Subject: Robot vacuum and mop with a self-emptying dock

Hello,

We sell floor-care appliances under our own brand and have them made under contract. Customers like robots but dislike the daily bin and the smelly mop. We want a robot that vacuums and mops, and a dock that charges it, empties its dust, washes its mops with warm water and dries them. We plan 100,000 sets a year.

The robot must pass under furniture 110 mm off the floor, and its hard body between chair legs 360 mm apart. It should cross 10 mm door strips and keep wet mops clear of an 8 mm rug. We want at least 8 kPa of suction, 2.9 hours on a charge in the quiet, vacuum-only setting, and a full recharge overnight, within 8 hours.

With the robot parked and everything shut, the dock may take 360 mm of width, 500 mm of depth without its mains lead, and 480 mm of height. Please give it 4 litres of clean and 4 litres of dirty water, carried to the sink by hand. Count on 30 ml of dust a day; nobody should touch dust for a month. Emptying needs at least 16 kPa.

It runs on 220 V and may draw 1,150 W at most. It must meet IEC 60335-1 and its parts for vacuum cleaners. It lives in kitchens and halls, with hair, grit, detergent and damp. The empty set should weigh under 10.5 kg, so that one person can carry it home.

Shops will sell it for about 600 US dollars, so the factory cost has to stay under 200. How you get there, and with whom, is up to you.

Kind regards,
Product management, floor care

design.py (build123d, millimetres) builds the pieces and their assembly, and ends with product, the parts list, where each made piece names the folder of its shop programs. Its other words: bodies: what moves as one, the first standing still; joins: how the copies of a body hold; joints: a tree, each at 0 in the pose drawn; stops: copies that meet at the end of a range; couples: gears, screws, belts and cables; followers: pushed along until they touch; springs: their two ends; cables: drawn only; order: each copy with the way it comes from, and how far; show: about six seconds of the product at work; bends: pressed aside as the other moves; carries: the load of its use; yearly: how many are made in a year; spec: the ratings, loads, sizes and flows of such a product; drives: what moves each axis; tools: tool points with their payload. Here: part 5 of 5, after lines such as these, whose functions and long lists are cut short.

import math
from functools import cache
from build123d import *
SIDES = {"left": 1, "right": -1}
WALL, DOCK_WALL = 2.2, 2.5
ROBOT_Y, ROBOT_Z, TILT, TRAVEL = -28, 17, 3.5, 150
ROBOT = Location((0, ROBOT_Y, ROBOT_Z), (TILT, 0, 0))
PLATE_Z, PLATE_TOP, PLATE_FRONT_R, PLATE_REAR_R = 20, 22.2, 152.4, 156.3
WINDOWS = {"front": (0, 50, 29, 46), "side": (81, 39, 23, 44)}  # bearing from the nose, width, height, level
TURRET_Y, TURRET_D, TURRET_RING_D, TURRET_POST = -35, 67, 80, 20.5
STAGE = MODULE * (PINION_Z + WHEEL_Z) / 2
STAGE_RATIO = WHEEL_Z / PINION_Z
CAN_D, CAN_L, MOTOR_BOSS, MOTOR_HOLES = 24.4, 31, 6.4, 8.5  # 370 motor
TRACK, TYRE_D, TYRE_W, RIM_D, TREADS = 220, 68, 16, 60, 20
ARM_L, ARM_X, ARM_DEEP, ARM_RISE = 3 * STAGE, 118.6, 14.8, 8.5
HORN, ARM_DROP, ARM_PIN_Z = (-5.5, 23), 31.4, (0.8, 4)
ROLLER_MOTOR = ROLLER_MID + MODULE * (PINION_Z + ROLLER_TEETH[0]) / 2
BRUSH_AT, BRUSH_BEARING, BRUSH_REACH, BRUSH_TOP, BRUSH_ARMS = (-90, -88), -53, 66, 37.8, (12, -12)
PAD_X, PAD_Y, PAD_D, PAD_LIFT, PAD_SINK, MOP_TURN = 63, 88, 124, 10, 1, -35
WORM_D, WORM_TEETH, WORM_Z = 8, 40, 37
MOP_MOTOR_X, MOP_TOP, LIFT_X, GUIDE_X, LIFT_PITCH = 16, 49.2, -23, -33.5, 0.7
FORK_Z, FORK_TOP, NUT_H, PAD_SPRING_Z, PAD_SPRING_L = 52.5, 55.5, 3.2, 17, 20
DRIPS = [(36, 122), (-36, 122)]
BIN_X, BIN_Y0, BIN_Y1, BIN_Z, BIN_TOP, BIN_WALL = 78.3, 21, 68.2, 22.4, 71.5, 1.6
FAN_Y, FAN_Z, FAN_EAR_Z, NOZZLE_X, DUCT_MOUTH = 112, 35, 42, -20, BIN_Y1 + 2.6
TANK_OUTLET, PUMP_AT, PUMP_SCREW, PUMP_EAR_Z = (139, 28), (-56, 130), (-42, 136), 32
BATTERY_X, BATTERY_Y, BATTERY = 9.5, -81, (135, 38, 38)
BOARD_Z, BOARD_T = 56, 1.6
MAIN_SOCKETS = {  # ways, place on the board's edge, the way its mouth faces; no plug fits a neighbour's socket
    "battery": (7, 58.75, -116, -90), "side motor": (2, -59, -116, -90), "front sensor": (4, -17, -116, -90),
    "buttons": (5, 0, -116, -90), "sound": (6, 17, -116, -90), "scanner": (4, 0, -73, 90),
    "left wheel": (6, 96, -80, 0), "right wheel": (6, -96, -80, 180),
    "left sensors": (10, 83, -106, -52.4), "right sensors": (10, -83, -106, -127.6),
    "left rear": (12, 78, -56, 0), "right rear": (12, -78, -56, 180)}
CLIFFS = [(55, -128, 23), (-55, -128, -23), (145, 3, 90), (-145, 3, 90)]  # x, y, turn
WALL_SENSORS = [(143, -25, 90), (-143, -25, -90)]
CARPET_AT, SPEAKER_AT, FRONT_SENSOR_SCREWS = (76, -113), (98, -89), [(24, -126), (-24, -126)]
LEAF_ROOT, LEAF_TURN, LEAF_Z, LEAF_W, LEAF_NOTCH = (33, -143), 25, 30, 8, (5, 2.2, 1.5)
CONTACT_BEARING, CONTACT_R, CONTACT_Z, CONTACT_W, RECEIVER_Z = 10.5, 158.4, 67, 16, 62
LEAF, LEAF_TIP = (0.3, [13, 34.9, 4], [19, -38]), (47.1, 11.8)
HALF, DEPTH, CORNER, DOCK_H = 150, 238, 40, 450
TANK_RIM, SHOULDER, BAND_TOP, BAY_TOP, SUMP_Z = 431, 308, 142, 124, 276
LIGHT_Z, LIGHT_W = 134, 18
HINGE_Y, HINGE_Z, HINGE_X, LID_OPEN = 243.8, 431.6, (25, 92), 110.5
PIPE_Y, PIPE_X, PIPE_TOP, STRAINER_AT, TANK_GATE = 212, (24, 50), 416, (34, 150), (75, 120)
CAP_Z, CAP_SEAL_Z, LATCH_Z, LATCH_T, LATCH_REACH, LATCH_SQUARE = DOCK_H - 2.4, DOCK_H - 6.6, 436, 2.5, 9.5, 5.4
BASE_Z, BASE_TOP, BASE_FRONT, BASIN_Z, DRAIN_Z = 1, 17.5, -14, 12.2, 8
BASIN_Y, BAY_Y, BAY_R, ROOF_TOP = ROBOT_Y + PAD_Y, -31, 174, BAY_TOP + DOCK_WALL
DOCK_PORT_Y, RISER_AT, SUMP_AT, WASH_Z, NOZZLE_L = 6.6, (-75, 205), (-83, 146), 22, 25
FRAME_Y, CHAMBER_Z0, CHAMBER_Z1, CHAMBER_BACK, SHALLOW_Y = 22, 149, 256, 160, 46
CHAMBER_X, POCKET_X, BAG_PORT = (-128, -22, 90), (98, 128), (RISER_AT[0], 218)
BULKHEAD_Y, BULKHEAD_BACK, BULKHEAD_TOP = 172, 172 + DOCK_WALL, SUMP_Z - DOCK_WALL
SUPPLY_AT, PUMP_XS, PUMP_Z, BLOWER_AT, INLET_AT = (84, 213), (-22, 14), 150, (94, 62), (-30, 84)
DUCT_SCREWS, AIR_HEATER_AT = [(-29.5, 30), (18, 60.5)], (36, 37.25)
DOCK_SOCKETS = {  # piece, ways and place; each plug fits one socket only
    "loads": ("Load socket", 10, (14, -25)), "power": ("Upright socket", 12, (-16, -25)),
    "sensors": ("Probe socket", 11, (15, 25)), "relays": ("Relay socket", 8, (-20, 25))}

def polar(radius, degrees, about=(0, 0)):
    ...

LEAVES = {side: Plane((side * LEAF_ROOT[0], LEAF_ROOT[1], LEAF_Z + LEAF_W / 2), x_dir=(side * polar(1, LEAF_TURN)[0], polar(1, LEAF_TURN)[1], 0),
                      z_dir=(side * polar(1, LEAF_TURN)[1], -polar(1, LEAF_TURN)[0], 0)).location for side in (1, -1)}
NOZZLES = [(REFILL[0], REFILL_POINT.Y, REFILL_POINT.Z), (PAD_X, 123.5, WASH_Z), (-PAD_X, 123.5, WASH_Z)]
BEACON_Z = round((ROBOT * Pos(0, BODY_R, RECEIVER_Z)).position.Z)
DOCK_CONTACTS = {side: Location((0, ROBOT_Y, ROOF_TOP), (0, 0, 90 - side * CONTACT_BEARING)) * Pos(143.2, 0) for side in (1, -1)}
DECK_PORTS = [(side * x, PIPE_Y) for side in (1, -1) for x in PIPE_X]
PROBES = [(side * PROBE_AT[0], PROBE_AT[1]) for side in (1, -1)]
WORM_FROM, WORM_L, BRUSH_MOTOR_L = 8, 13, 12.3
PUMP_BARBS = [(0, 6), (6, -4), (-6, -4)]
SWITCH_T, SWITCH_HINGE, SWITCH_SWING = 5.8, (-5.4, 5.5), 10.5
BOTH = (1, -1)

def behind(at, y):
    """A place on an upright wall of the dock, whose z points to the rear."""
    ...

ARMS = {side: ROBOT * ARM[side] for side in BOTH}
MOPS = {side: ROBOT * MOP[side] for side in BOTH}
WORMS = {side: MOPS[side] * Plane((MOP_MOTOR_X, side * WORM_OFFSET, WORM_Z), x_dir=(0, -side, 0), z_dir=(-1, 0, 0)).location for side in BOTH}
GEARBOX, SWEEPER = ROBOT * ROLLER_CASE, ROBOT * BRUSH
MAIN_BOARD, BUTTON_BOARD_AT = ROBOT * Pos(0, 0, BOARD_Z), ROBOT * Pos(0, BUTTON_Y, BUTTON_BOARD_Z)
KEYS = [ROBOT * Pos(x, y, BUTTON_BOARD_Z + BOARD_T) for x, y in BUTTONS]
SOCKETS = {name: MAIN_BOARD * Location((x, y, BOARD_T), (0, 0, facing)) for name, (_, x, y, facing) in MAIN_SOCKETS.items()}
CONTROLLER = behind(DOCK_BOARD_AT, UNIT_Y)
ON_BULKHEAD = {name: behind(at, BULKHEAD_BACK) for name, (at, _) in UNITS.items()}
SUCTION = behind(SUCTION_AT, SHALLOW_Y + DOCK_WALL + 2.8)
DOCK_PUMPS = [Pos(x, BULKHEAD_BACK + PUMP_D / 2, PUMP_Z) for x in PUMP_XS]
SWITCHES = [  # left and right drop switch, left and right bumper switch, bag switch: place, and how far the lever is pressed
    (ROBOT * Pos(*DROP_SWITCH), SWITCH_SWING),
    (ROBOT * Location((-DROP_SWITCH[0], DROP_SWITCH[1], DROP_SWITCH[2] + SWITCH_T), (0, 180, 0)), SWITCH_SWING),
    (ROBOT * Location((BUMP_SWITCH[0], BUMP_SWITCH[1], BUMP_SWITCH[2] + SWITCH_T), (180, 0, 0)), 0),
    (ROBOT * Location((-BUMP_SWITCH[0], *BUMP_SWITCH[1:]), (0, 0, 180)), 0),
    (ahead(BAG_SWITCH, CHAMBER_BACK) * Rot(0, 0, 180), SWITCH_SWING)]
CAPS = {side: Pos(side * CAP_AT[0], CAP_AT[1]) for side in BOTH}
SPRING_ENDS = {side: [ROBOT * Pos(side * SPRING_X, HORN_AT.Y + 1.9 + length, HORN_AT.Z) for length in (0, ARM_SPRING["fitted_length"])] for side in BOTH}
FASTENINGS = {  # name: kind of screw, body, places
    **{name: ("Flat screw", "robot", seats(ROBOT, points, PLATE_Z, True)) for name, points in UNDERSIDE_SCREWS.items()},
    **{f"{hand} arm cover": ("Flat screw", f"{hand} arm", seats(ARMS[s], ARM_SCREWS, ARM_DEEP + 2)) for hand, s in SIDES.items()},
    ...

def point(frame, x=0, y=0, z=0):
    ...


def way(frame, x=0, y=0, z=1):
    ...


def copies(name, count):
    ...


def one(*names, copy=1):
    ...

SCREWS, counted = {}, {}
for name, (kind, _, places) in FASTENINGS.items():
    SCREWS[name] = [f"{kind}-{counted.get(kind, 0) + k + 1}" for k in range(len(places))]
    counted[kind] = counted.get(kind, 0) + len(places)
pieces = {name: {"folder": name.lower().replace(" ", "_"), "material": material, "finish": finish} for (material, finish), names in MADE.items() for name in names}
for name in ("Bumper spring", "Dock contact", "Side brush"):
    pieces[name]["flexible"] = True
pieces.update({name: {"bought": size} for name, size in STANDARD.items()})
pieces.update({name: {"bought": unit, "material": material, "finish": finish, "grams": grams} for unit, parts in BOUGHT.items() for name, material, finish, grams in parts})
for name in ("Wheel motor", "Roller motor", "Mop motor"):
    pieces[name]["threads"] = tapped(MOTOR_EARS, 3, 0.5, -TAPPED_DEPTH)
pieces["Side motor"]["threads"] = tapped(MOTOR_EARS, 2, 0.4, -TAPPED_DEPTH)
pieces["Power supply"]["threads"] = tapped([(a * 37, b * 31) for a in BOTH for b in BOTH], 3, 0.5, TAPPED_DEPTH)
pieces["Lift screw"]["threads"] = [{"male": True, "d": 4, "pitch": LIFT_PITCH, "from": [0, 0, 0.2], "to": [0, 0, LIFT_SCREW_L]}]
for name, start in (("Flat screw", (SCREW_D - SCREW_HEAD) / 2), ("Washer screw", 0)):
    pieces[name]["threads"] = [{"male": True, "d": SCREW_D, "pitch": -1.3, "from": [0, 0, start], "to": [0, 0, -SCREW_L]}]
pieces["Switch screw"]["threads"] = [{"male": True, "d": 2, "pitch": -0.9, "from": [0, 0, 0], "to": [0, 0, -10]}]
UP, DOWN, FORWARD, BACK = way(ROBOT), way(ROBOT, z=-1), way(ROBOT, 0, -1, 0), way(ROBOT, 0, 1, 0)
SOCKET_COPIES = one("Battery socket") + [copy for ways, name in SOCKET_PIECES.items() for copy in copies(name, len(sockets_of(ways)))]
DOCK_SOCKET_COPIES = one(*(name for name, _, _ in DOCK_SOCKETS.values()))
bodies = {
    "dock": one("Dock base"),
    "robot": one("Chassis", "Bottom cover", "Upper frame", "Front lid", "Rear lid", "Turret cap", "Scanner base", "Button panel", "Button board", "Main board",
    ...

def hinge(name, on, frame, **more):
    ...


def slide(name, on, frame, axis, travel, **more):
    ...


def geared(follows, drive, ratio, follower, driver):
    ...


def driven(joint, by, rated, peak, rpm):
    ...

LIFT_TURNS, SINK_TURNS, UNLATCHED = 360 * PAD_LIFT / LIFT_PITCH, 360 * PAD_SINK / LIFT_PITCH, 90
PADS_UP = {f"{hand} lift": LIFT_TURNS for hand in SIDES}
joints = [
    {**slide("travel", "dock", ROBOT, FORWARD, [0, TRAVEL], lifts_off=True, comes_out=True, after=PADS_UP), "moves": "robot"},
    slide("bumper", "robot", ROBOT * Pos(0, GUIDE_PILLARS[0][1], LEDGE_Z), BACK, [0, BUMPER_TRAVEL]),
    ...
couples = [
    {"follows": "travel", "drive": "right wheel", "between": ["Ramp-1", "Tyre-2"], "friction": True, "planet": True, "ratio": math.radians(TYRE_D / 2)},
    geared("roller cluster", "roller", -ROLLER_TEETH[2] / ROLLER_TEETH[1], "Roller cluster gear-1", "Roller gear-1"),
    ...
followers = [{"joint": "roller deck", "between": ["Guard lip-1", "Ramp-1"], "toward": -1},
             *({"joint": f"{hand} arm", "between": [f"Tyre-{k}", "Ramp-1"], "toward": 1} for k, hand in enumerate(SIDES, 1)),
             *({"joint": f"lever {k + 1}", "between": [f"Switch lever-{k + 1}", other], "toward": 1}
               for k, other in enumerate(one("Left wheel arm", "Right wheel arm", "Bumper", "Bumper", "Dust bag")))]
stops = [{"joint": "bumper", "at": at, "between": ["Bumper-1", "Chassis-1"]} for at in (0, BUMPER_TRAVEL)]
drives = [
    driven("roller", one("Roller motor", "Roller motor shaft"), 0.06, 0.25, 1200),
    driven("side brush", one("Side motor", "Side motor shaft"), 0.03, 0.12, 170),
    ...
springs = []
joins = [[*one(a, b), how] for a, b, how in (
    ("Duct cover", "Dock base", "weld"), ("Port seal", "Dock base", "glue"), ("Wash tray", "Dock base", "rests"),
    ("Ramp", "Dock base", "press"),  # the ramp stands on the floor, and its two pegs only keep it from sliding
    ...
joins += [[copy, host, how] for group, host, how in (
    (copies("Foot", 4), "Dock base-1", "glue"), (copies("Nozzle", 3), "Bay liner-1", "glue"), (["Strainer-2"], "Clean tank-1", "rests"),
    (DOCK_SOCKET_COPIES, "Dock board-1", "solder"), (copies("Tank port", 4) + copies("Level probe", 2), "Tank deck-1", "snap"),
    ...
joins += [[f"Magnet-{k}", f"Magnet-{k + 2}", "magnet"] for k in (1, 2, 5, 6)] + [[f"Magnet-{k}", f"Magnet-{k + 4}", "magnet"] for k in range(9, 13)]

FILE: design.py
for k, (hand, side) in enumerate(SIDES.items(), 1):
    Hand, arm, mop = hand.title(), ARMS[side], MOPS[side]
    tank_copy = "Clean tank-1" if side > 0 else "Dirty tank-1"
    own = lambda *names: one(*names, copy=k)
    bodies.update({
        f"{hand} arm": [f"{Hand} wheel arm-1", f"Gear pin-{2 * k - 1}", f"Gear pin-{2 * k}", *own("Arm cover", "Wheel motor", "Axle bush")],
        f"{hand} wheel": own("Axle gear", "Axle", "Wheel hub", "Tyre"),
        f"{hand} second gear": [f"Cluster gear-{k + 2}"],
        f"{hand} first gear": own("Cluster gear"),
        f"{hand} wheel rotor": own("Wheel motor shaft", "Pinion"),
        f"{hand} mop": own("Worm wheel", "Pad spring"),
        f"{hand} worm": own("Mop motor shaft", "Worm"),
        f"{hand} pad": [f"Magnet-{k + 2}", *own("Spindle", "Magnet", "Pad holder", "Pad cloth")],
        f"{hand} lift": own("Lift screw"),
        f"{hand} fork": own("Lift fork", "Lift nut", "Guide pin"),
        f"{hand} button": own("Button", "Tact plunger"),
        f"{hand} lid": [f"{Hand} lid-1", f"{Hand} gasket-1"],
        f"{hand} cap": own("Filler cap", "Cap seal", "Latch")})
    joints += [
        {**hinge(f"{hand} arm", "robot", arm, range=[0, ARM_DROP]), "axis": [-1, 0, 0]},
        {**hinge(f"{hand} wheel", f"{hand} arm", arm * Pos(ARM_L, 0), after=PADS_UP), "axis": [1, 0, 0]},
        {**hinge(f"{hand} second gear", f"{hand} arm", arm * Pos(2 * STAGE, 0, 10)), "axis": [1, 0, 0]},
        {**hinge(f"{hand} first gear", f"{hand} arm", arm * Pos(STAGE, 0, 6)), "axis": [1, 0, 0]},
        {**hinge(f"{hand} wheel rotor", f"{hand} arm", arm), "axis": [1, 0, 0]},
        {**hinge(f"{hand} mop", "robot", mop * Pos(0, 0, WORM_Z)), "axis": way(mop, z=side)},
        hinge(f"{hand} worm", "robot", WORMS[side]),
        slide(f"{hand} pad", f"{hand} mop", mop * Pos(0, 0, MOP_TOP), UP, [-PAD_SINK, PAD_LIFT]),
        {**hinge(f"{hand} lift", "robot", mop * Pos(LIFT_X, 0, MOP_TOP), range=[-SINK_TURNS, LIFT_TURNS]), "axis": DOWN},
        slide(f"{hand} fork", "robot", mop * Pos(GUIDE_X, 0, MOP_TOP), UP, [-PAD_SINK, PAD_LIFT]),
        slide(f"{hand} button", "robot", KEYS[k - 1], DOWN, [0, 0.3]),
        {**hinge(f"{hand} lid", "dock", Pos(side * HINGE_X[0], HINGE_Y, HINGE_Z), range=[0, LID_OPEN], after={f"{hand} cap": UNLATCHED}), "axis": [-1, 0, 0]},
        hinge(f"{hand} cap", f"{hand} lid", CAPS[side] * Pos(0, 0, CAP_SEAL_Z), holds_by=[f"Cap seal-{k}", f"{Hand} lid-1"])]
    couples += [
        geared(f"{hand} second gear", f"{hand} wheel", -STAGE_RATIO, f"Cluster gear-{k + 2}", f"Axle gear-{k}"),
        geared(f"{hand} first gear", f"{hand} second gear", -STAGE_RATIO, f"Cluster gear-{k}", f"Cluster gear-{k + 2}"),
        geared(f"{hand} wheel rotor", f"{hand} first gear", -STAGE_RATIO, f"Pinion-{k}", f"Cluster gear-{k}"),
        geared(f"{hand} mop", f"{hand} worm", -1 / WORM_TEETH, f"Worm wheel-{k}", f"Worm-{k}"),
        geared(f"{hand} fork", f"{hand} lift", LIFT_PITCH / 360, f"Lift nut-{k}", f"Lift screw-{k}")]
    followers += [{"joint": f"{hand} pad", "between": [*SCREWS[f"{hand} spindle"], f"Lift fork-{k}"], "toward": -1}]
    stops += [{"joint": f"{hand} lid", "at": LID_OPEN, "between": [f"{Hand} lid-1", tank_copy]}]
    drives += [driven(f"{hand} wheel", own("Wheel motor", "Wheel motor shaft"), 0.2, 0.5, 85),
               driven(f"{hand} worm", own("Mop motor", "Mop motor shaft"), 0.007, 0.025, 190 * WORM_TEETH),
               driven(f"{hand} lift", own("Lift motor", "Lift screw"), 0.012, 0.04, 500)]
    springs += [{"copy": f"Bumper spring-{k}", "from": ["robot", point(ROBOT * LEAVES[side], z=LEAF[0] / 2)], "to": ["bumper", point(ROBOT * LEAVES[side], LEAF_TIP[0], side * LEAF_W / 2, LEAF_TIP[1])]},
                {"copy": f"Arm spring-{k}", "from": [f"{hand} arm", point(SPRING_ENDS[side][0])], "to": ["robot", point(SPRING_ENDS[side][1])]},
                {"copy": f"Pad spring-{k}", "from": [f"{hand} pad", point(mop, z=PAD_SPRING_Z)], "to": [f"{hand} mop", point(mop, z=PAD_SPRING_Z + PAD_SPRING_L)]}]
    joins += [[*own(a, b), how] for a, b, how in (
        ("Pinion", "Wheel motor shaft", "press"), ("Axle gear", "Axle", "press"), ("Wheel hub", "Axle", "glue"), ("Tyre", "Wheel hub", "overmould"),
        ("Worm", "Mop motor shaft", "press"), ("Magnet", "Spindle", "glue"), ("Lift nut", "Lift fork", "press"), ("Guide pin", "Lift fork", "press"),
        ("Button", "Tact plunger", "rests"), ("Cap seal", "Filler cap", "press"),
        ("Pad cloth", "Pad holder", "glue"))]  # the cloth sits on hook tape and peels off for washing
    joins += [[f"Axle bush-{k}", f"{Hand} wheel arm-1", "press"], [f"Magnet-{k + 2}", f"Pad holder-{k}", "glue"], [f"{Hand} gasket-1", f"{Hand} lid-1", "glue"],
              [f"Float-{k}", tank_copy, "rests"], [f"Hinge pin-{2 * k - 1}", tank_copy, "press"], [f"Hinge pin-{2 * k}", tank_copy, "press"]]
for name, (_, body, _) in FASTENINGS.items():
    bodies[body] += SCREWS[name]


# Order of assembly
def put(names, direction=None, travel=120):
    step = {"put": [names] if isinstance(names, str) else names}
    return {**step, "from": direction, "travel": travel} if direction else step


def screw_in(name, travel=60):
    return put(SCREWS[name], way(FASTENINGS[name][2][0]), travel)


def group(name, *steps):
    return {"group": name, "steps": list(steps)}


def switch(k, direction):
    return put(one("Switch", "Switch lever", copy=k), direction)


def wheel_module(k, hand, side):
    own, Hand = lambda *names: one(*names, copy=k), hand.title()
    outboard, inboard = [side, 0, 0], [-side, 0, 0]
    return [
        group(f"{hand} axle", put(own("Axle")), put(own("Axle gear"), inboard)),
        group(f"{hand} wheel", put(own("Wheel hub")), put(own("Tyre"), outboard)),
        group(f"{hand} drive", put(f"{Hand} wheel arm-1"), put(own("Axle bush"), inboard), put([f"Gear pin-{2 * k - 1}", f"Gear pin-{2 * k}"], outboard),
              put(own("Wheel motor", "Wheel motor shaft"), inboard), screw_in(f"{hand} wheel motor"), put(own("Pinion"), outboard), put(own("Cluster gear"), outboard),
              put(f"Cluster gear-{k + 2}", outboard), put(f"@{hand} axle", outboard), put(own("Arm cover"), outboard), screw_in(f"{hand} arm cover"), put(f"@{hand} wheel", inboard))]


def mop_module(k, hand, side):
    own = lambda *names: one(*names, copy=k)
    return [
        group(f"{hand} worm", put(own("Mop motor", "Mop motor shaft")), put(own("Worm"), way(WORMS[side]))),
        group(f"{hand} fork", put(own("Lift fork")), put(own("Guide pin", "Lift nut"), DOWN)),
        group(f"{hand} spindle", put(own("Spindle")), put(own("Magnet"), DOWN), put(own("Pad spring"), UP)),
        group(f"{hand} pad", put(own("Pad holder")), put(f"Magnet-{k + 2}", UP), put(own("Pad cloth"), DOWN)),
        group(f"{hand} mop drive", put(f"{hand.title()} mop case-1"), put(f"@{hand} worm", UP), screw_in(f"{hand} mop motor"), put(own("Worm wheel"), UP),
              put(own("Lift motor", "Lift screw"), UP), put(own("Mop cover"), UP), screw_in(f"{hand} mop cover"), put(f"@{hand} fork", UP), put(f"@{hand} spindle", DOWN), screw_in(f"{hand} spindle"))]

def water_tank(k, hand, side):
    tank_copy, Hand = "Clean tank-1" if side > 0 else "Dirty tank-1", hand.title()
    return [
        group(f"{hand} lid", put(f"{Hand} lid-1"), put(f"{Hand} gasket-1", BELOW)),
        group(f"{hand} cap", put(f"Filler cap-{k}"), put([f"Cap seal-{k}", f"Latch-{k}"], BELOW), screw_in(f"{hand} latch")),
        group(f"{hand} tank", put(tank_copy), put([f"Float-{k}"] + ["Strainer-2", "Check valve-1"] * (side > 0), ABOVE, 200), screw_in(f"{hand} striker"),
              put(f"@{hand} lid", ABOVE), put([f"Hinge pin-{2 * k - 1}", f"Hinge pin-{2 * k}"], [side, 0, 0], 30),
              {**put(f"@{hand} cap", ABOVE), "turn": {"at": point(CAPS[side], z=CAP_Z), "axis": ABOVE, "angle": UNLATCHED}})]


ABOVE, BELOW, FRONT, REAR = [0, 0, 1], [0, 0, -1], [0, -1, 0], [0, 1, 0]
HANDS = [(k, hand, side) for k, (hand, side) in enumerate(SIDES.items(), 1)]
order = [
    *(step for entry in HANDS for module in (wheel_module, mop_module, water_tank) for step in module(*entry)),
    group("caster", put("Caster fork-1"), put("Caster wheel-1", DOWN), put("Caster pin-1", [1, 0, 0])),
    group("side gears", put("Side gear housing-1"), put("Gear pin-5", DOWN), put(one("Side motor", "Side motor shaft"), UP), screw_in("side motor"),
          put("Pinion-4", DOWN), put("Cluster gear-5", DOWN)),
    group("roller gears", put("Roller gear case-1"), put("Short gear pin-1", [1, 0, 0]), put(one("Roller motor", "Roller motor shaft"), [-1, 0, 0]), screw_in("roller motor"),
          put(["Roller gear-1", "Pinion-3"], [1, 0, 0]), put("Roller cluster gear-1", [1, 0, 0]), put("Roller gear cover-1", [1, 0, 0]), screw_in("roller gear cover")),
    group("roller deck", put("Roller deck-1"), put("Throat seal-1", BACK), put("@roller gears", [1, 0, 0]), screw_in("roller gear case")),
    group("roller", put("Roller core-1"), put("Roller blades-1", [1, 0, 0], 200), put(one("Roller bearing outer ring", "Roller bearing inner ring"), [-1, 0, 0]),
          put("Idle cap-1", [-1, 0, 0])),
    group("guard", put("Roller guard-1"), put("Guard lip-1", DOWN)),
    group("fan", put(one("Fan", "Fan impeller")), put("Exhaust duct-1", BACK), put("Silencer-1", BACK)),
    group("fan duct", put("Fan duct-1"), put("Filter gasket-1", FORWARD), put("Fan gasket-1", UP), put("@fan", UP), screw_in("fan")),
    group("water tank", put("Water tank-1"), put("Water tank lid-1", UP), put("Hose barb-3", [-1, 0, 0])),
    group("main board", put("Main board-1"), put(SOCKET_COPIES, UP)),
    group("button board", put("Button board-1"), *(put(one("Tact switch", "Tact plunger", copy=k), UP) for k in (1, 2)), put(copies("Button", 2), UP)),
    group("bumper", put("Bumper-1"), put("Front window-1", FORWARD), *(put(f"Side window-{k}", way(ROBOT * Rot(0, 0, side * WINDOWS["side"][0]), 0, -1, 0)) for k, _, side in HANDS)),
    group("upper frame", put("Upper frame-1"), put(["Magnet-5", "Magnet-6", "Button panel-1"], UP), put("Infrared module-2", BACK),
          *(put(f"Robot contact-{k}", way(ROBOT * Rot(0, 0, -side * CONTACT_BEARING), 0, 1, 0)) for k, _, side in HANDS),
          screw_in("robot contacts"), put("@button board", DOWN), screw_in("button board"), put(one("Scanner base", "Scanner head"), DOWN), put("Turret cap-1", UP), screw_in("scanner")),
    group("bin", put("Dust bin-1"), put("Bin flap-1", DOWN), put("Filter-1", UP), put("Bin lid-1", UP)),
    group("rear lid", put("Rear lid-1"), put(["Magnet-7", "Magnet-8"], DOWN)),
    group("robot", put("Chassis-1"),
          put(one("Carpet sensor", "Speaker", "Drip pump", "Side brush bush", "Flap gasket") + copies("Cliff sensor", 4) + copies("Wall sensor", 2) + copies("Hose barb", 2)
              + copies("Bumper spring", 2) + ["Gear pin-6"], UP),
          screw_in("drip pump"), switch(3, UP), switch(4, UP), screw_in("bumper switches"), put("Front sensor-1", UP), screw_in("front sensor"), screw_in("bumper springs"),
          put(one("Battery pad", "Felt washer"), DOWN), put("@caster", DOWN), screw_in("caster"),
          put("Side brush gear-1", UP), put("Cluster gear-6", UP), put("@side gears", UP), screw_in("side gears"), put("@roller deck", DOWN),
          put(["@left drive", "@right drive"], UP), put(one("Left wheel housing", "Right wheel housing"), UP), screw_in("wheel housings"),
          switch(1, UP), switch(2, UP), screw_in("drop switches"), put(copies("Arm spring", 2), UP),
          put(["@left mop drive", "@right mop drive"], UP), screw_in("mop drives"), put("@fan duct", UP), screw_in("fan duct"), put("@water tank", UP), screw_in("water tank"),
          put("@main board", UP), screw_in("main board"), put("@bumper", UP), put("@upper frame", UP), screw_in("upper frame"), put("Refill valve-1", BACK), put("Front lid-1", UP),
          put("Battery-1", DOWN), put("Bottom cover-1", DOWN), screw_in("bottom cover"),
          {"put": ["@roller"], "path": [[-4.5, 0, 0], way(ROBOT, z=-80)]}, put("@guard", DOWN), put("Side brush-1", DOWN), screw_in("side brush"),
          put(["@left pad", "@right pad"], DOWN), put("@bin", UP), put("@rear lid", UP)),
    group("liner", put("Bay liner-1"), put(copies("Nozzle", 3) + ["Infrared module-1"], REAR), put(copies("Dock contact", 2), ABOVE), screw_in("dock contacts")),
    group("inner frame", put("Inner frame-1"), put([*copies("Magnet", 12)[8:], "Chamber seal-1"], FRONT), switch(5, FRONT), screw_in("bag switch", 160),
          put(one("Motor gasket", "Elbow seal", "Grommet"), REAR, 200),
          put(one("Suction motor", "Suction impeller"), REAR, 200), put("Motor mount-1", REAR), put("Motor housing-1", REAR, 200), screw_in("motor housing", 120)),
    group("dock board", put("Dock board-1"), put(DOCK_SOCKET_COPIES, REAR)),
    group("bulkhead", put("Bulkhead-1"), put("Power supply-1", REAR), screw_in("supply"), put("@inner frame", FRONT, 200), screw_in("inner frame", 160),
          put(one("Valve", "Water heater", "Relay module", "Dosing pump", "Air heater") + copies("Dock pump", 2), REAR), put(one("Blower", "Blower wheel"), REAR), screw_in("units"),
          put("Heater duct-1", REAR), screw_in("heater duct"), put("Pump bracket-1", REAR), screw_in("pump bracket"), put("@dock board", REAR), screw_in("dock board"),
          put("Dust elbow-1", REAR), put("Riser-1", BELOW, 200)),
    group("tank deck", put("Tank deck-1"), put(copies("Tank port", 4), ABOVE), put(copies("Level probe", 2), BELOW, 170)),
    group("side shell", put("Side shell-1"), put("Light guide-1", REAR, 200), put("Light module-1", REAR, 200)),
    group("rear panel", put("Rear panel-1"), put("Mains inlet-1", REAR)),
    group("front cover", put("Front cover-1"), put(copies("Magnet", 16)[12:], REAR)),
    put("Dock base-1"), put(["Duct cover-1", *copies("Foot", 4)], BELOW), put(one("Port seal", "Strainer"), ABOVE), put("@liner", ABOVE), screw_in("bay liner"),
    {"put": ["@bulkhead"], "path": [[0, 0, 13], [0, 8, 0], [0, 0, 300]]}, screw_in("bulkhead"), put("@tank deck", ABOVE), screw_in("tank deck"), put("@side shell", FRONT, 300), screw_in("side shell", 170),
    put("@rear panel", REAR), screw_in("rear panel"), put(one("Dust bag", "Solution bottle"), FRONT, 200), put("@front cover", FRONT),
    put(["@left tank", "@right tank"], ABOVE, 200), {"put": ["Wash tray-1"], "path": [[0, 0, 20], [0, -200, 0]]}, {"put": ["Ramp-1"], "path": [[0, 0, 8], [0, -150, 0]]},
    {"put": ["@robot"], "path": [way(ROBOT, 0, -6, 0), way(ROBOT, z=10.5), way(ROBOT, 0, -330, 0)]}]


# Electrics
# Robot. 14.4 V, 8 A peak, from the battery to the main board. The contacts bring 19.2 V, 1.5 A through a fuse and a diode to the BQ24610
#   charger, which gives the pack 1.26 A, then 16.8 V; the third core of the battery's lead brings it the pack's thermistor.
#   From 14.4 V: a DRV8870 bridge for each wheel (1.5 A; its lead also carries the encoder) and each pad lift (0.4 A); a MOSFET each for the
#   roller (2 A), the two mops (1.5 A), the side brush and the drip pump (0.4 A); the fan (3.1 A) has its own driver, with PWM and speed lines.
#   5 V, 1.5 A from the step-down converter: scanner, front sensor, speaker's amplifier. 3.3 V, 0.5 A: processor, radio, encoders, cliff, wall and
#   carpet sensors, docking receiver, buttons, bumper and drop switches. The start button and the drop switches stop all drives; there are no brakes.
# Dock. 220 V, 4.1 A at most from the fused inlet to the earthed supply and on to the relays of the suction motor (3.6 A) and the water and air heaters;
#   the controller never closes the relays of the suction motor and the water heater together.
#   24 V, 2.2 A from the supply to the dock board: a MOSFET each for both pumps, valve, dosing pump, blower, lamp and three relay coils, and the
#   19.2 V converter for the contacts. 3.3 V: processor, level probes, beacon and bag switch.
def end(body, frame, x, y, z, heading=(0, 0, 1), apart=0):
    """Where a lead leaves its part; apart: the distance along x between its two terminals, if they are not in one plug."""
    return body, Vector(point(frame, x, y, z)), Vector(way(frame, *heading)), Vector(way(frame, apart / 2, 0, 0))


def switch_pins(body, k, x):
    return end(body, SWITCHES[k][0], x, -5, SWITCH_T / 2, FRONT, 5.08)


def plug(name, along=0):
    if name in MAIN_SOCKETS:
        return end("robot", SOCKETS[name], 2.5, along, 2.4, (1, 0, 0))
    return end("dock", CONTROLLER * Pos(*DOCK_SOCKETS[name][2]), along, 0, BOARD_T + 8)


def on_robot(x, y, z, heading=(0, 0, 1)):
    return end("robot", ROBOT, x, y, z, heading)


def in_dock(x, y, z, heading=(0, 0, 1)):
    return end("dock", Pos(), x, y, z, heading)


def on_unit(name, x, y, z, heading=(0, 0, 1)):
    return end("dock", ON_BULKHEAD[name], x, y, z, heading)


def supply_terminal(k, shift=0):
    return end("dock", behind(SUPPLY_AT, BULKHEAD_BACK + 1.5), 41 + shift, 9.5 * k, 18)


def inlet_tab(x, y, z=-32, heading=BELOW):
    return end("dock", behind(INLET_AT, DEPTH), x, y, z, heading)


def nozzle_barb(k):
    x, y, z = NOZZLES[k]
    return in_dock(x, y + NOZZLE_L + 4, z, REAR)


def pump_port(k, x):
    return end("dock", DOCK_PUMPS[k], x, 4, 62)


def tank_port(k):
    return in_dock(*DECK_PORTS[k], BULKHEAD_TOP - 9, BELOW)


def drip_pump_barb(k):
    return end("robot", ROBOT * Pos(*PUMP_AT), *PUMP_BARBS[k], 51)


LOOM, RED, BROWN, BLUE, EARTH, HOSE = "black rubber", "red plastic", "brown plastic", "blue plastic", "green plastic", "white rubber"
PAIR = (RED, "black plastic")
TRIPLE, QUAD = (*PAIR, "yellow plastic"), (*PAIR, "yellow plastic", "white plastic")
LEADS = {  # name: diameter, the finish of its sheath or of each bare core, and both ends
    "battery": (3.3, TRIPLE, plug("battery"), on_robot(BATTERY_X + BATTERY[0] / 2, BATTERY_Y + 6, 30, (1, 0, 0))),
    "side motor": (1.6, PAIR, plug("side motor"), end("robot", SWEEPER, STAGE + 10, 0, BRUSH_TOP + BRUSH_MOTOR_L + 1.5, (1, 0, 0))),
    "front sensor": (1.6, QUAD, plug("front sensor"), on_robot(-17, -133, 56, REAR)),
    "buttons": (1.2, QUAD, plug("buttons"), end("robot", BUTTON_BOARD_AT, 0, -7.6, BOARD_T + 1.8, FRONT)),
    "speaker": (1.2, PAIR, plug("sound", 3), on_robot(*SPEAKER_AT, PLATE_TOP + 5)),
    "carpet sensor": (1.2, TRIPLE, plug("sound", -3), on_robot(*CARPET_AT, PLATE_TOP + 12)),
    "scanner": (1.6, QUAD, plug("scanner"), on_robot(0, TURRET_Y - 25, 60, FRONT)),
    "roller motor": (2, PAIR, plug("left sensors", 10), end("roller deck", GEARBOX, ROLLER_MOTOR + 9, 0, -CAN_L - 2.5, BELOW)),
    "fan": (2.4, QUAD, plug("left rear", -3), on_robot(*polar(18, -20, (0, FAN_Y)), 63, (*polar(1, -20), 0))),
    "drip pump": (1.4, PAIR, plug("right rear", 2), on_robot(PUMP_AT[0] - 8, PUMP_AT[1], 33, (-1, 0, 0))),
    "docking receiver": (1.4, TRIPLE, plug("right rear", 6), on_robot(0, 147.5, RECEIVER_Z, FRONT)),
    "tank hose": (3, HOSE, on_robot(35.5, *TANK_OUTLET, (-1, 0, 0)), drip_pump_barb(0)),
    "live": (2.4, BROWN, inlet_tab(7, 3), supply_terminal(-2, 1.5)),
    "neutral": (2.4, BLUE, inlet_tab(-7, 3), supply_terminal(-1, 1.5)),
    "earth": (2.4, EARTH, inlet_tab(0, 7), supply_terminal(0, 1.5)),
    "heater earth": (2.4, EARTH, inlet_tab(0, 10.1, -28, REAR), on_unit("Water heater", -9, 11, 24)),
    "relay live": (2.4, BROWN, supply_terminal(-2, -1.5), on_unit("Relay module", -12, 24, 10)),
    "relay neutral": (2.4, BLUE, supply_terminal(-1, -1.5), on_unit("Relay module", -12, 18, 10)),
    "suction motor": (3.6, LOOM, on_unit("Relay module", -12, 8, 10), end("dock", SUCTION, 25, 0, 76)),
    "water heater": (3.6, LOOM, on_unit("Relay module", -12, -8, 10), on_unit("Water heater", 0, 0, 24)),
    "air heater": (3, LOOM, on_unit("Relay module", -12, -20, 10), in_dock(AIR_HEATER_AT[0], BULKHEAD_BACK + 3, 53.5)),
    "24 V plus": (1.8, RED, supply_terminal(2), plug("power", -10)),
    "24 V minus": (1.8, LOOM, supply_terminal(1), plug("power", -4)),
    "relay coils": (2, QUAD, plug("relays", -4), on_unit("Relay module", 12, 0, 10)),
    "lamp": (1.4, PAIR, plug("relays", 6), in_dock(0, DOCK_WALL + 4.4, LIGHT_Z, REAR)),
    "air pump": (1.6, PAIR, plug("loads", -8), end("dock", DOCK_PUMPS[0], 0, 6, 0, BELOW)),
    "water pump": (1.6, PAIR, plug("loads", -4), end("dock", DOCK_PUMPS[1], 0, 6, 0, BELOW)),
    "valve": (1.6, PAIR, plug("loads", 0), on_unit("Valve", -10, 0, 9, (-1, 0, 0))),
    "dosing pump": (1.6, PAIR, plug("loads", 4), on_unit("Dosing pump", -15, 0, 12, (-1, 0, 0))),
    "blower": (1.6, PAIR, plug("loads", 8), on_unit("Blower", *polar(37, 20), 4, (*polar(1, 20), 0))),
    "beacon": (1.4, PAIR, plug("sensors", 4), in_dock(0, BAY_Y + BAY_R + 8, BEACON_Z, REAR)),
    "bag switch": (1.2, PAIR, plug("sensors", 9), switch_pins("dock", 4, -2.54)),
    "riser hose": (6, HOSE, in_dock(*STRAINER_AT, SUMP_Z + DOCK_WALL + 16), in_dock(PIPE_X[0], PIPE_Y - 13, PIPE_TOP + 9, FRONT)),
    "clean water": (6, HOSE, tank_port(0), pump_port(1, 6)),
    "pumped water": (6, HOSE, pump_port(1, -6), on_unit("Valve", 0, 7, 23)),
    "cold water": (5, HOSE, on_unit("Valve", -6, 0, 23), on_unit("Water heater", 0, 20, 23)),
    "refill": (5, HOSE, on_unit("Valve", 6, 0, 23), nozzle_barb(0)),
    "dirty water": (6, HOSE, in_dock(*SUMP_AT, DRAIN_Z + 16), tank_port(3)),
    "vacuum": (6, HOSE, tank_port(2), pump_port(0, 6)),
    "solution": (3, HOSE, in_dock(sum(POCKET_X) / 2, FRAME_Y + 104, 244, REAR), on_unit("Dosing pump", 7, 0, 22)),
    "dosed solution": (3, HOSE, on_unit("Dosing pump", -7, 0, 22), tank_port(1))}
for k, hand, side in HANDS:
    front, rear, wall = f"{hand} sensors", f"{hand} rear", WALL_SENSORS[k - 1]
    contact_frame = ROBOT * Rot(0, 0, 90 - side * CONTACT_BEARING)
    LEADS.update({
        f"{hand} wheel": (2.4, LOOM, plug(f"{hand} wheel"), end(f"{hand} arm", ARMS[side], 0, 9, -CAN_L - 5.6, BELOW)),
        f"{hand} bumper switch": (1.2, PAIR, plug(front, -10 * side), switch_pins("robot", k + 1, -2.54)),
        f"{hand} front cliff": (1.4, TRIPLE, plug(front, -6 * side), on_robot(*CLIFFS[k - 1][:2], 29)),
        f"{hand} side cliff": (1.4, TRIPLE, plug(front, -2 * side), on_robot(*CLIFFS[k + 1][:2], 29)),
        f"{hand} wall sensor": (1.4, TRIPLE, plug(front, 2 * side), on_robot(wall[0], wall[1], 54)),
        f"{hand} drop switch": (1.2, PAIR, plug(front, 6 * side), switch_pins("robot", k - 1, -2.54)),
        f"{hand} mop motor": (2, PAIR, plug(rear, 10 * side), end("robot", WORMS[side], 9, 0, -CAN_L - 2.5, BELOW)),
        f"{hand} lift motor": (1.4, PAIR, plug(rear, 6 * side), end("robot", MOPS[side], LIFT_X, 6 * side, 28, (0, side, 0))),
        f"{hand} contact": (1.6, RED if side > 0 else LOOM, plug(rear, -10 * side), end("robot", contact_frame, CONTACT_R - 17.7, 5, CONTACT_Z - 1, (-1, 0, 0))),
        f"{hand} drip": (3, HOSE, drip_pump_barb(k), on_robot(*DRIPS[k - 1], PLATE_Z + 7)),
        f"{hand} dock contact": (1.8, RED if side > 0 else LOOM, plug("power", 5 - 3 * side), end("dock", DOCK_CONTACTS[side], 0.5, 5, 1.2, (-1, 0, 0))),
        f"{hand} level probe": (1.4, TRIPLE, plug("sensors", -5 - 3 * side), in_dock(*PROBES[k - 1], BULKHEAD_TOP - 4, BELOW)),
        f"{hand} wash": (5, HOSE, on_unit("Water heater", -5 * side, -20, 23), nozzle_barb(k))})

WAYS = {  # the points that each lead passes; those of the robot in its own frame
    "buttons": [(0, -138, 63.5), (1, -137.5, 68)],
    "right drip": [(-57, 125, 61), (-47, 124, 63), (-42, 124, 61)],
    "left wheel": [(110, -79, 52), (107, -75, 35), (69, -51, 36), (70, -51, 43)],
    "side motor": [(-62, -125, 57), (-68, -124, 51.5), (-69, -123, 51)],
    "battery": [(53, -130, 56.5), (49.5, -133.5, 50), (49.5, -131, 37.5), (53, -125.5, 34), (72, -118, 37.5), (74, -117.5, 38.5), (87.5, -109, 43), (89.5, -80.5, 33.5)],
    "right wheel": [(-106.5, -78, 56.5), (-108, -75.5, 47.5), (-105.5, -75, 43.5), (-88.5, -76, 40), (-85.5, -76, 40), (-71.5, -65.5, 37.5), (-73.5, -57, 35)],
    "left drip": [(19, 139, 56)],
    "tank hose": [(4, 141, 67), (-4, 136, 68), (-25, 134, 63), (-30, 135, 64), (-47, 136, 64)],
    "left front cliff": [(77, -125, 52)],
    "right front cliff": [(-80.5, -112.5, 60)],
    "roller motor": [(88, -120, 65), (65, -109, 69)],
    "left drop switch": [(92.5, -107, 59)],
    "right drop switch": [(-104, -103, 59)],
    "left mop motor": [(88, -43, 63), (88, -36.5, 68.5), (81.5, -32, 70.5), (75, -31.5, 69.5), (62.5, -35.5, 67), (55.5, -36, 65.5), (49, -31.5, 62.5), (47, -24, 59.5),
        (82, 20, 49), (94.5, 35.5, 45.5), (110.5, 52, 40), (111.5, 58.5, 38)],
    "right mop motor": [(-100, 41, 46), (-106, 46, 44), (-112, 57, 39)],
    "fan": [(93, -64, 51), (91, -66, 40), (70, -49, 32), (61, -45, 34), (-90, 35, 59), (-94, 46, 60), (-77, 73, 62), (-51, 76, 63), (-2, 73, 64), (22, 81, 64)],
    "carpet sensor": [(18, -125, 58), (36, -118, 52)],
    "left bumper switch": [(36, -130, 34), (31, -130, 32)],
    "right bumper switch": [(-34, -130, 35), (-32, -130, 34)],
    "left wall sensor": [(101, -107, 66), (109, -99, 65), (125, -73, 63)],
    "right wall sensor": [(-117, -85, 63)],
    "speaker": [(23, -125, 59), (77, -106, 42)],
    "left side cliff": [(96, -111, 65), (121, -70, 63), (144, -15, 53)],
    "right side cliff": [(-144, -28, 58), (-146, -15, 54)],
    "left lift motor": [(87, -47, 63), (84, -38, 69), (70, -30, 71), (85, 26, 50), (117, 87, 45), (105, 105, 41)],
    "right lift motor": [(-89, -45, 61), (-94, -27, 63), (-95, 24, 63), (-94, 43, 63), (-63, 107, 51)],
    "right contact": [(-94, 18, 61), (-96, 45, 62), (-76, 94, 65), (-32, 127, 62)],
    "left contact": [(88, -61, 61), (82, -47, 66), (72, -41, 68), (53, -25, 69), (53, -17, 66), (85, 21, 50), (96, 38, 49), (114, 75, 49), (115, 93, 49), (108, 103, 49),
        (32, 122, 63)],
    "drip pump": [(-94, 33, 58), (-96, 45, 60), (-81, 104, 54)],
    "docking receiver": [(-91, -53, 62), (-92, -33, 64), (-82, 91, 64)],
    "cold water": [(-20, 213, 122), (-4, 218, 123), (10, 210, 124)],
    "pumped water": [(-18, 216, 244), (-47, 231, 212)],
    "left wash": [(24, 214, 90), (33.5, 218, 107), (38.5, 210.5, 117.5), (41.5, 167, 114), (53, 158, 73.5), (57.5, 164.5, 60), (59.5, 168, 51.5), (62, 166.5, 32),
        (62.5, 162.5, 27)],
    "right wash": [(-1, 227.5, 70), (-19, 225.5, 55.5), (-28.5, 211, 52.5), (-28.5, 186, 66), (-27, 181, 70), (-27, 169, 78.5), (-40.5, 152.5, 83), (-59.5, 150.5, 76),
        (-70.5, 160, 64.5), (-71.5, 167, 53.5), (-66, 166, 31), (-64.5, 162.5, 27)],
    "refill": [(-27, 219, 119), (29, 194, 120), (33, 180, 127), (37, 173, 132), (55, 165, 140), (74, 166, 132), (79, 168, 113), (74, 166, 100)],
    "blower": [(61, 202, 102)],
    "suction motor": [(-104, 202.5, 193), (-98, 197, 178), (-91, 188.5, 172.5), (-25, 172.5, 226.5), (-2, 146, 203.5), (3, 143, 203)],
    "water heater": [(-106, 199, 185), (-108, 176, 131), (-98, 160, 120), (-80, 154, 109), (-33, 184, 89), (-27, 192, 89), (-1, 215, 97), (6, 213, 100)],
    "live": [(-34, 197, 90), (-29, 194, 96), (-25, 194, 101), (39, 204, 191)],
    "neutral": [(-19, 195, 86), (28, 216, 181)],
    "air heater": [(-104, 194, 177), (-100, 198, 170), (-94, 195, 157), (-85, 187, 143), (-29, 191, 85), (14, 190, 72), (21, 187, 71)],
    "water pump": [(20, 196, 140), (19, 196, 141)],
    "earth": [(-12, 194, 113), (-7, 199, 120), (22, 216, 177), (41, 206, 209)],
    "relay neutral": [(31, 209, 215), (-2, 198, 240), (-95, 201, 230)],
    "relay live": [(42, 205, 197), (25, 211, 207), (-62, 201, 238), (-79, 200, 238)],
    "left dock contact": [(97, 201, 113), (94, 202, 114), (45, 184, 132), (21, 131, 148), (16, 110, 145), (18, 106, 134)],
    "valve": [(4, 199, 115), (-5, 195, 117)],
    "air pump": [(45, 203, 126)],
    "solution": [(114, 141.5, 245), (114.5, 148.5, 245.5), (110.5, 166, 246), (92, 169.5, 244.5), (85, 167, 241), (-28, 156.5, 142), (-121.5, 183, 127.5),
        (-123, 195, 122.5), (-125, 211, 101.5), (-125.5, 207.5, 89.5)],
    "right dock contact": [(76, 204, 124), (-11, 108, 132), (-25, 105, 130)],
    "beacon": [(57, 201, 146), (28, 171, 114)],
    "left level probe": [(74, 205, 169), (40, 202, 204), (28, 177, 227), (52, 141, 254), (92, 72, 257)],
    "dosing pump": [(-16, 192, 89), (-30, 188, 86)],
    "relay coils": [(58.5, 214.5, 163), (-56.5, 223, 173.5), (-72.5, 225, 176.5), (-129, 199.5, 197)],
    "bag switch": [(14, 208, 198), (-13, 186.5, 223.5), (-30, 171, 242.5), (-32, 164.5, 245), (-32, 158.5, 245), (-33.5, 155, 250), (-38.5, 156, 253)],
    "right level probe": [(68, 206, 170), (46, 207, 194), (41, 205, 201), (-19, 137, 258), (-72, 83, 262)],
    "lamp": [(54, 190, 147), (48, 186, 146), (7, 22, 135)],
    "dirty water": [(-56, 193, 187)],
    "dosed solution": [(-79, 226, 128)],
    "heater earth": [(-5, 213, 109), (9, 215, 108), (22, 208, 114)]}


def reflected(vector, normal):
    return vector - normal * (2 * vector.dot(normal) / normal.dot(normal)) if normal.length > 1e-6 else vector


def lay(name, diameter, finish, first, last):
    """The cables of a lead, from one end through the points of its way to the other, along the arc through each three of them."""
    frame = ROBOT if first[0] == "robot" else Pos()
    places = [first[1], *(Vector(point(frame, *at)) for at in WAYS.get(name, [])), last[1]]
    between = [((b - a).normalized() * (c - b).length + (c - b).normalized() * (b - a).length).normalized() for a, b, c in zip(places, places[1:], places[2:])]
    headings, owners = [first[2], *between, -last[2]], [first[0]] * (len(places) - 1) + [last[0]]
    # the cores lie side by side round the way, without twist
    cores = [finish] if isinstance(finish, str) else finish
    core_d = round(diameter * CORE_SHARE[len(cores)], 1)
    radius = core_d / 2 / math.sin(math.pi / len(cores)) if len(cores) > 1 else 0
    across = [last[3].normalized() if last[3].length else Plane(last[1], z_dir=last[2]).x_dir]
    for k in range(len(places) - 1, 0, -1):
        chord = places[k - 1] - places[k]
        across.insert(0, reflected(reflected(across[0], chord), headings[k - 1] - reflected(headings[k], chord)))
    for k, core in enumerate(cores):
        u, v = polar(radius, 360 * k / len(cores))
        line = [at + side * u + heading.cross(side) * v for at, heading, side in zip(places, headings, across)]
        if last[3].length:
            line[-1] = last[1] + last[3] * BOTH[k]
        yield {"d": core_d, "finish": core, "through": [[on, [round(c, 2) for c in at], [round(c, 3) for c in heading]] for on, at, heading in zip(owners, line, headings)]}


CORE_SHARE = {1: 1, 2: 0.6, 3: 0.55, 4: 0.5}
cables = [cable for name, lead in LEADS.items() for cable in lay(name, *lead)]

ROLLED = math.degrees(TRAVEL / (TYRE_D / 2))
product = {
    "name": "Vacuuming and mopping robot with wash and emptying dock",
    "yearly": 100000,
    "pieces": pieces, "bodies": bodies, "joins": joins, "joints": joints, "stops": stops, "couples": couples, "followers": followers, "springs": springs,
    "drives": drives, "cables": cables, "order": order,
    "bends": [["Side brush-1", "Ramp-1"]],
    "carries": [{"on": ["Tank deck-1"], "newtons": 106}],  # both tanks, full
    "tools": [{"on": "Dust bin-1", "at": point(ROBOT, 0, (BIN_Y0 + BIN_Y1) / 2, 45), "payload_kg": 0.2}],
    "show": [
        {"move": {"left worm": 360 * WORM_TEETH, "right worm": 360 * WORM_TEETH, "scanner": 720, "blower": 1440, "suction": 1440}, "seconds": 1.2, "steady": True},
        {"move": {**PADS_UP, "scanner": 1080}, "seconds": 0.8},
        {"move": {"left wheel": ROLLED, "right wheel": ROLLED, "scanner": 2160, "side brush": 720, "roller": 1440, "fan": 2880}, "seconds": 2},
        {"move": {"left wheel": 0, "right wheel": 0, "scanner": 3240, "side brush": 1440, "roller": 2880, "fan": 5760}, "seconds": 1.6},
        {"move": {"left lift": 0, "right lift": 0, "left cap": UNLATCHED, "right cap": UNLATCHED}, "seconds": 0.5},
        {"move": {"left lid": LID_OPEN, "right lid": LID_OPEN}, "seconds": 0.7}],
    "spec": {"grams": 9200, "volts": 220, "watts": 1150, "run_hours": 2.9, "hot": {"Water heater-1": 75, "Air heater-1": 70},
             "flows": [{"of": "air", "in": point(ROBOT, 0, 11, 34), "out": point(ROBOT, 0, 50, 34), "bore": 8},  # roller to bin
                       {"of": "air", "in": [0, DOCK_PORT_Y, BASE_TOP], "out": [BAG_PORT[0], CHAMBER_BACK - 14, BAG_PORT[1]], "bore": 11}]}}  # floor port to bag
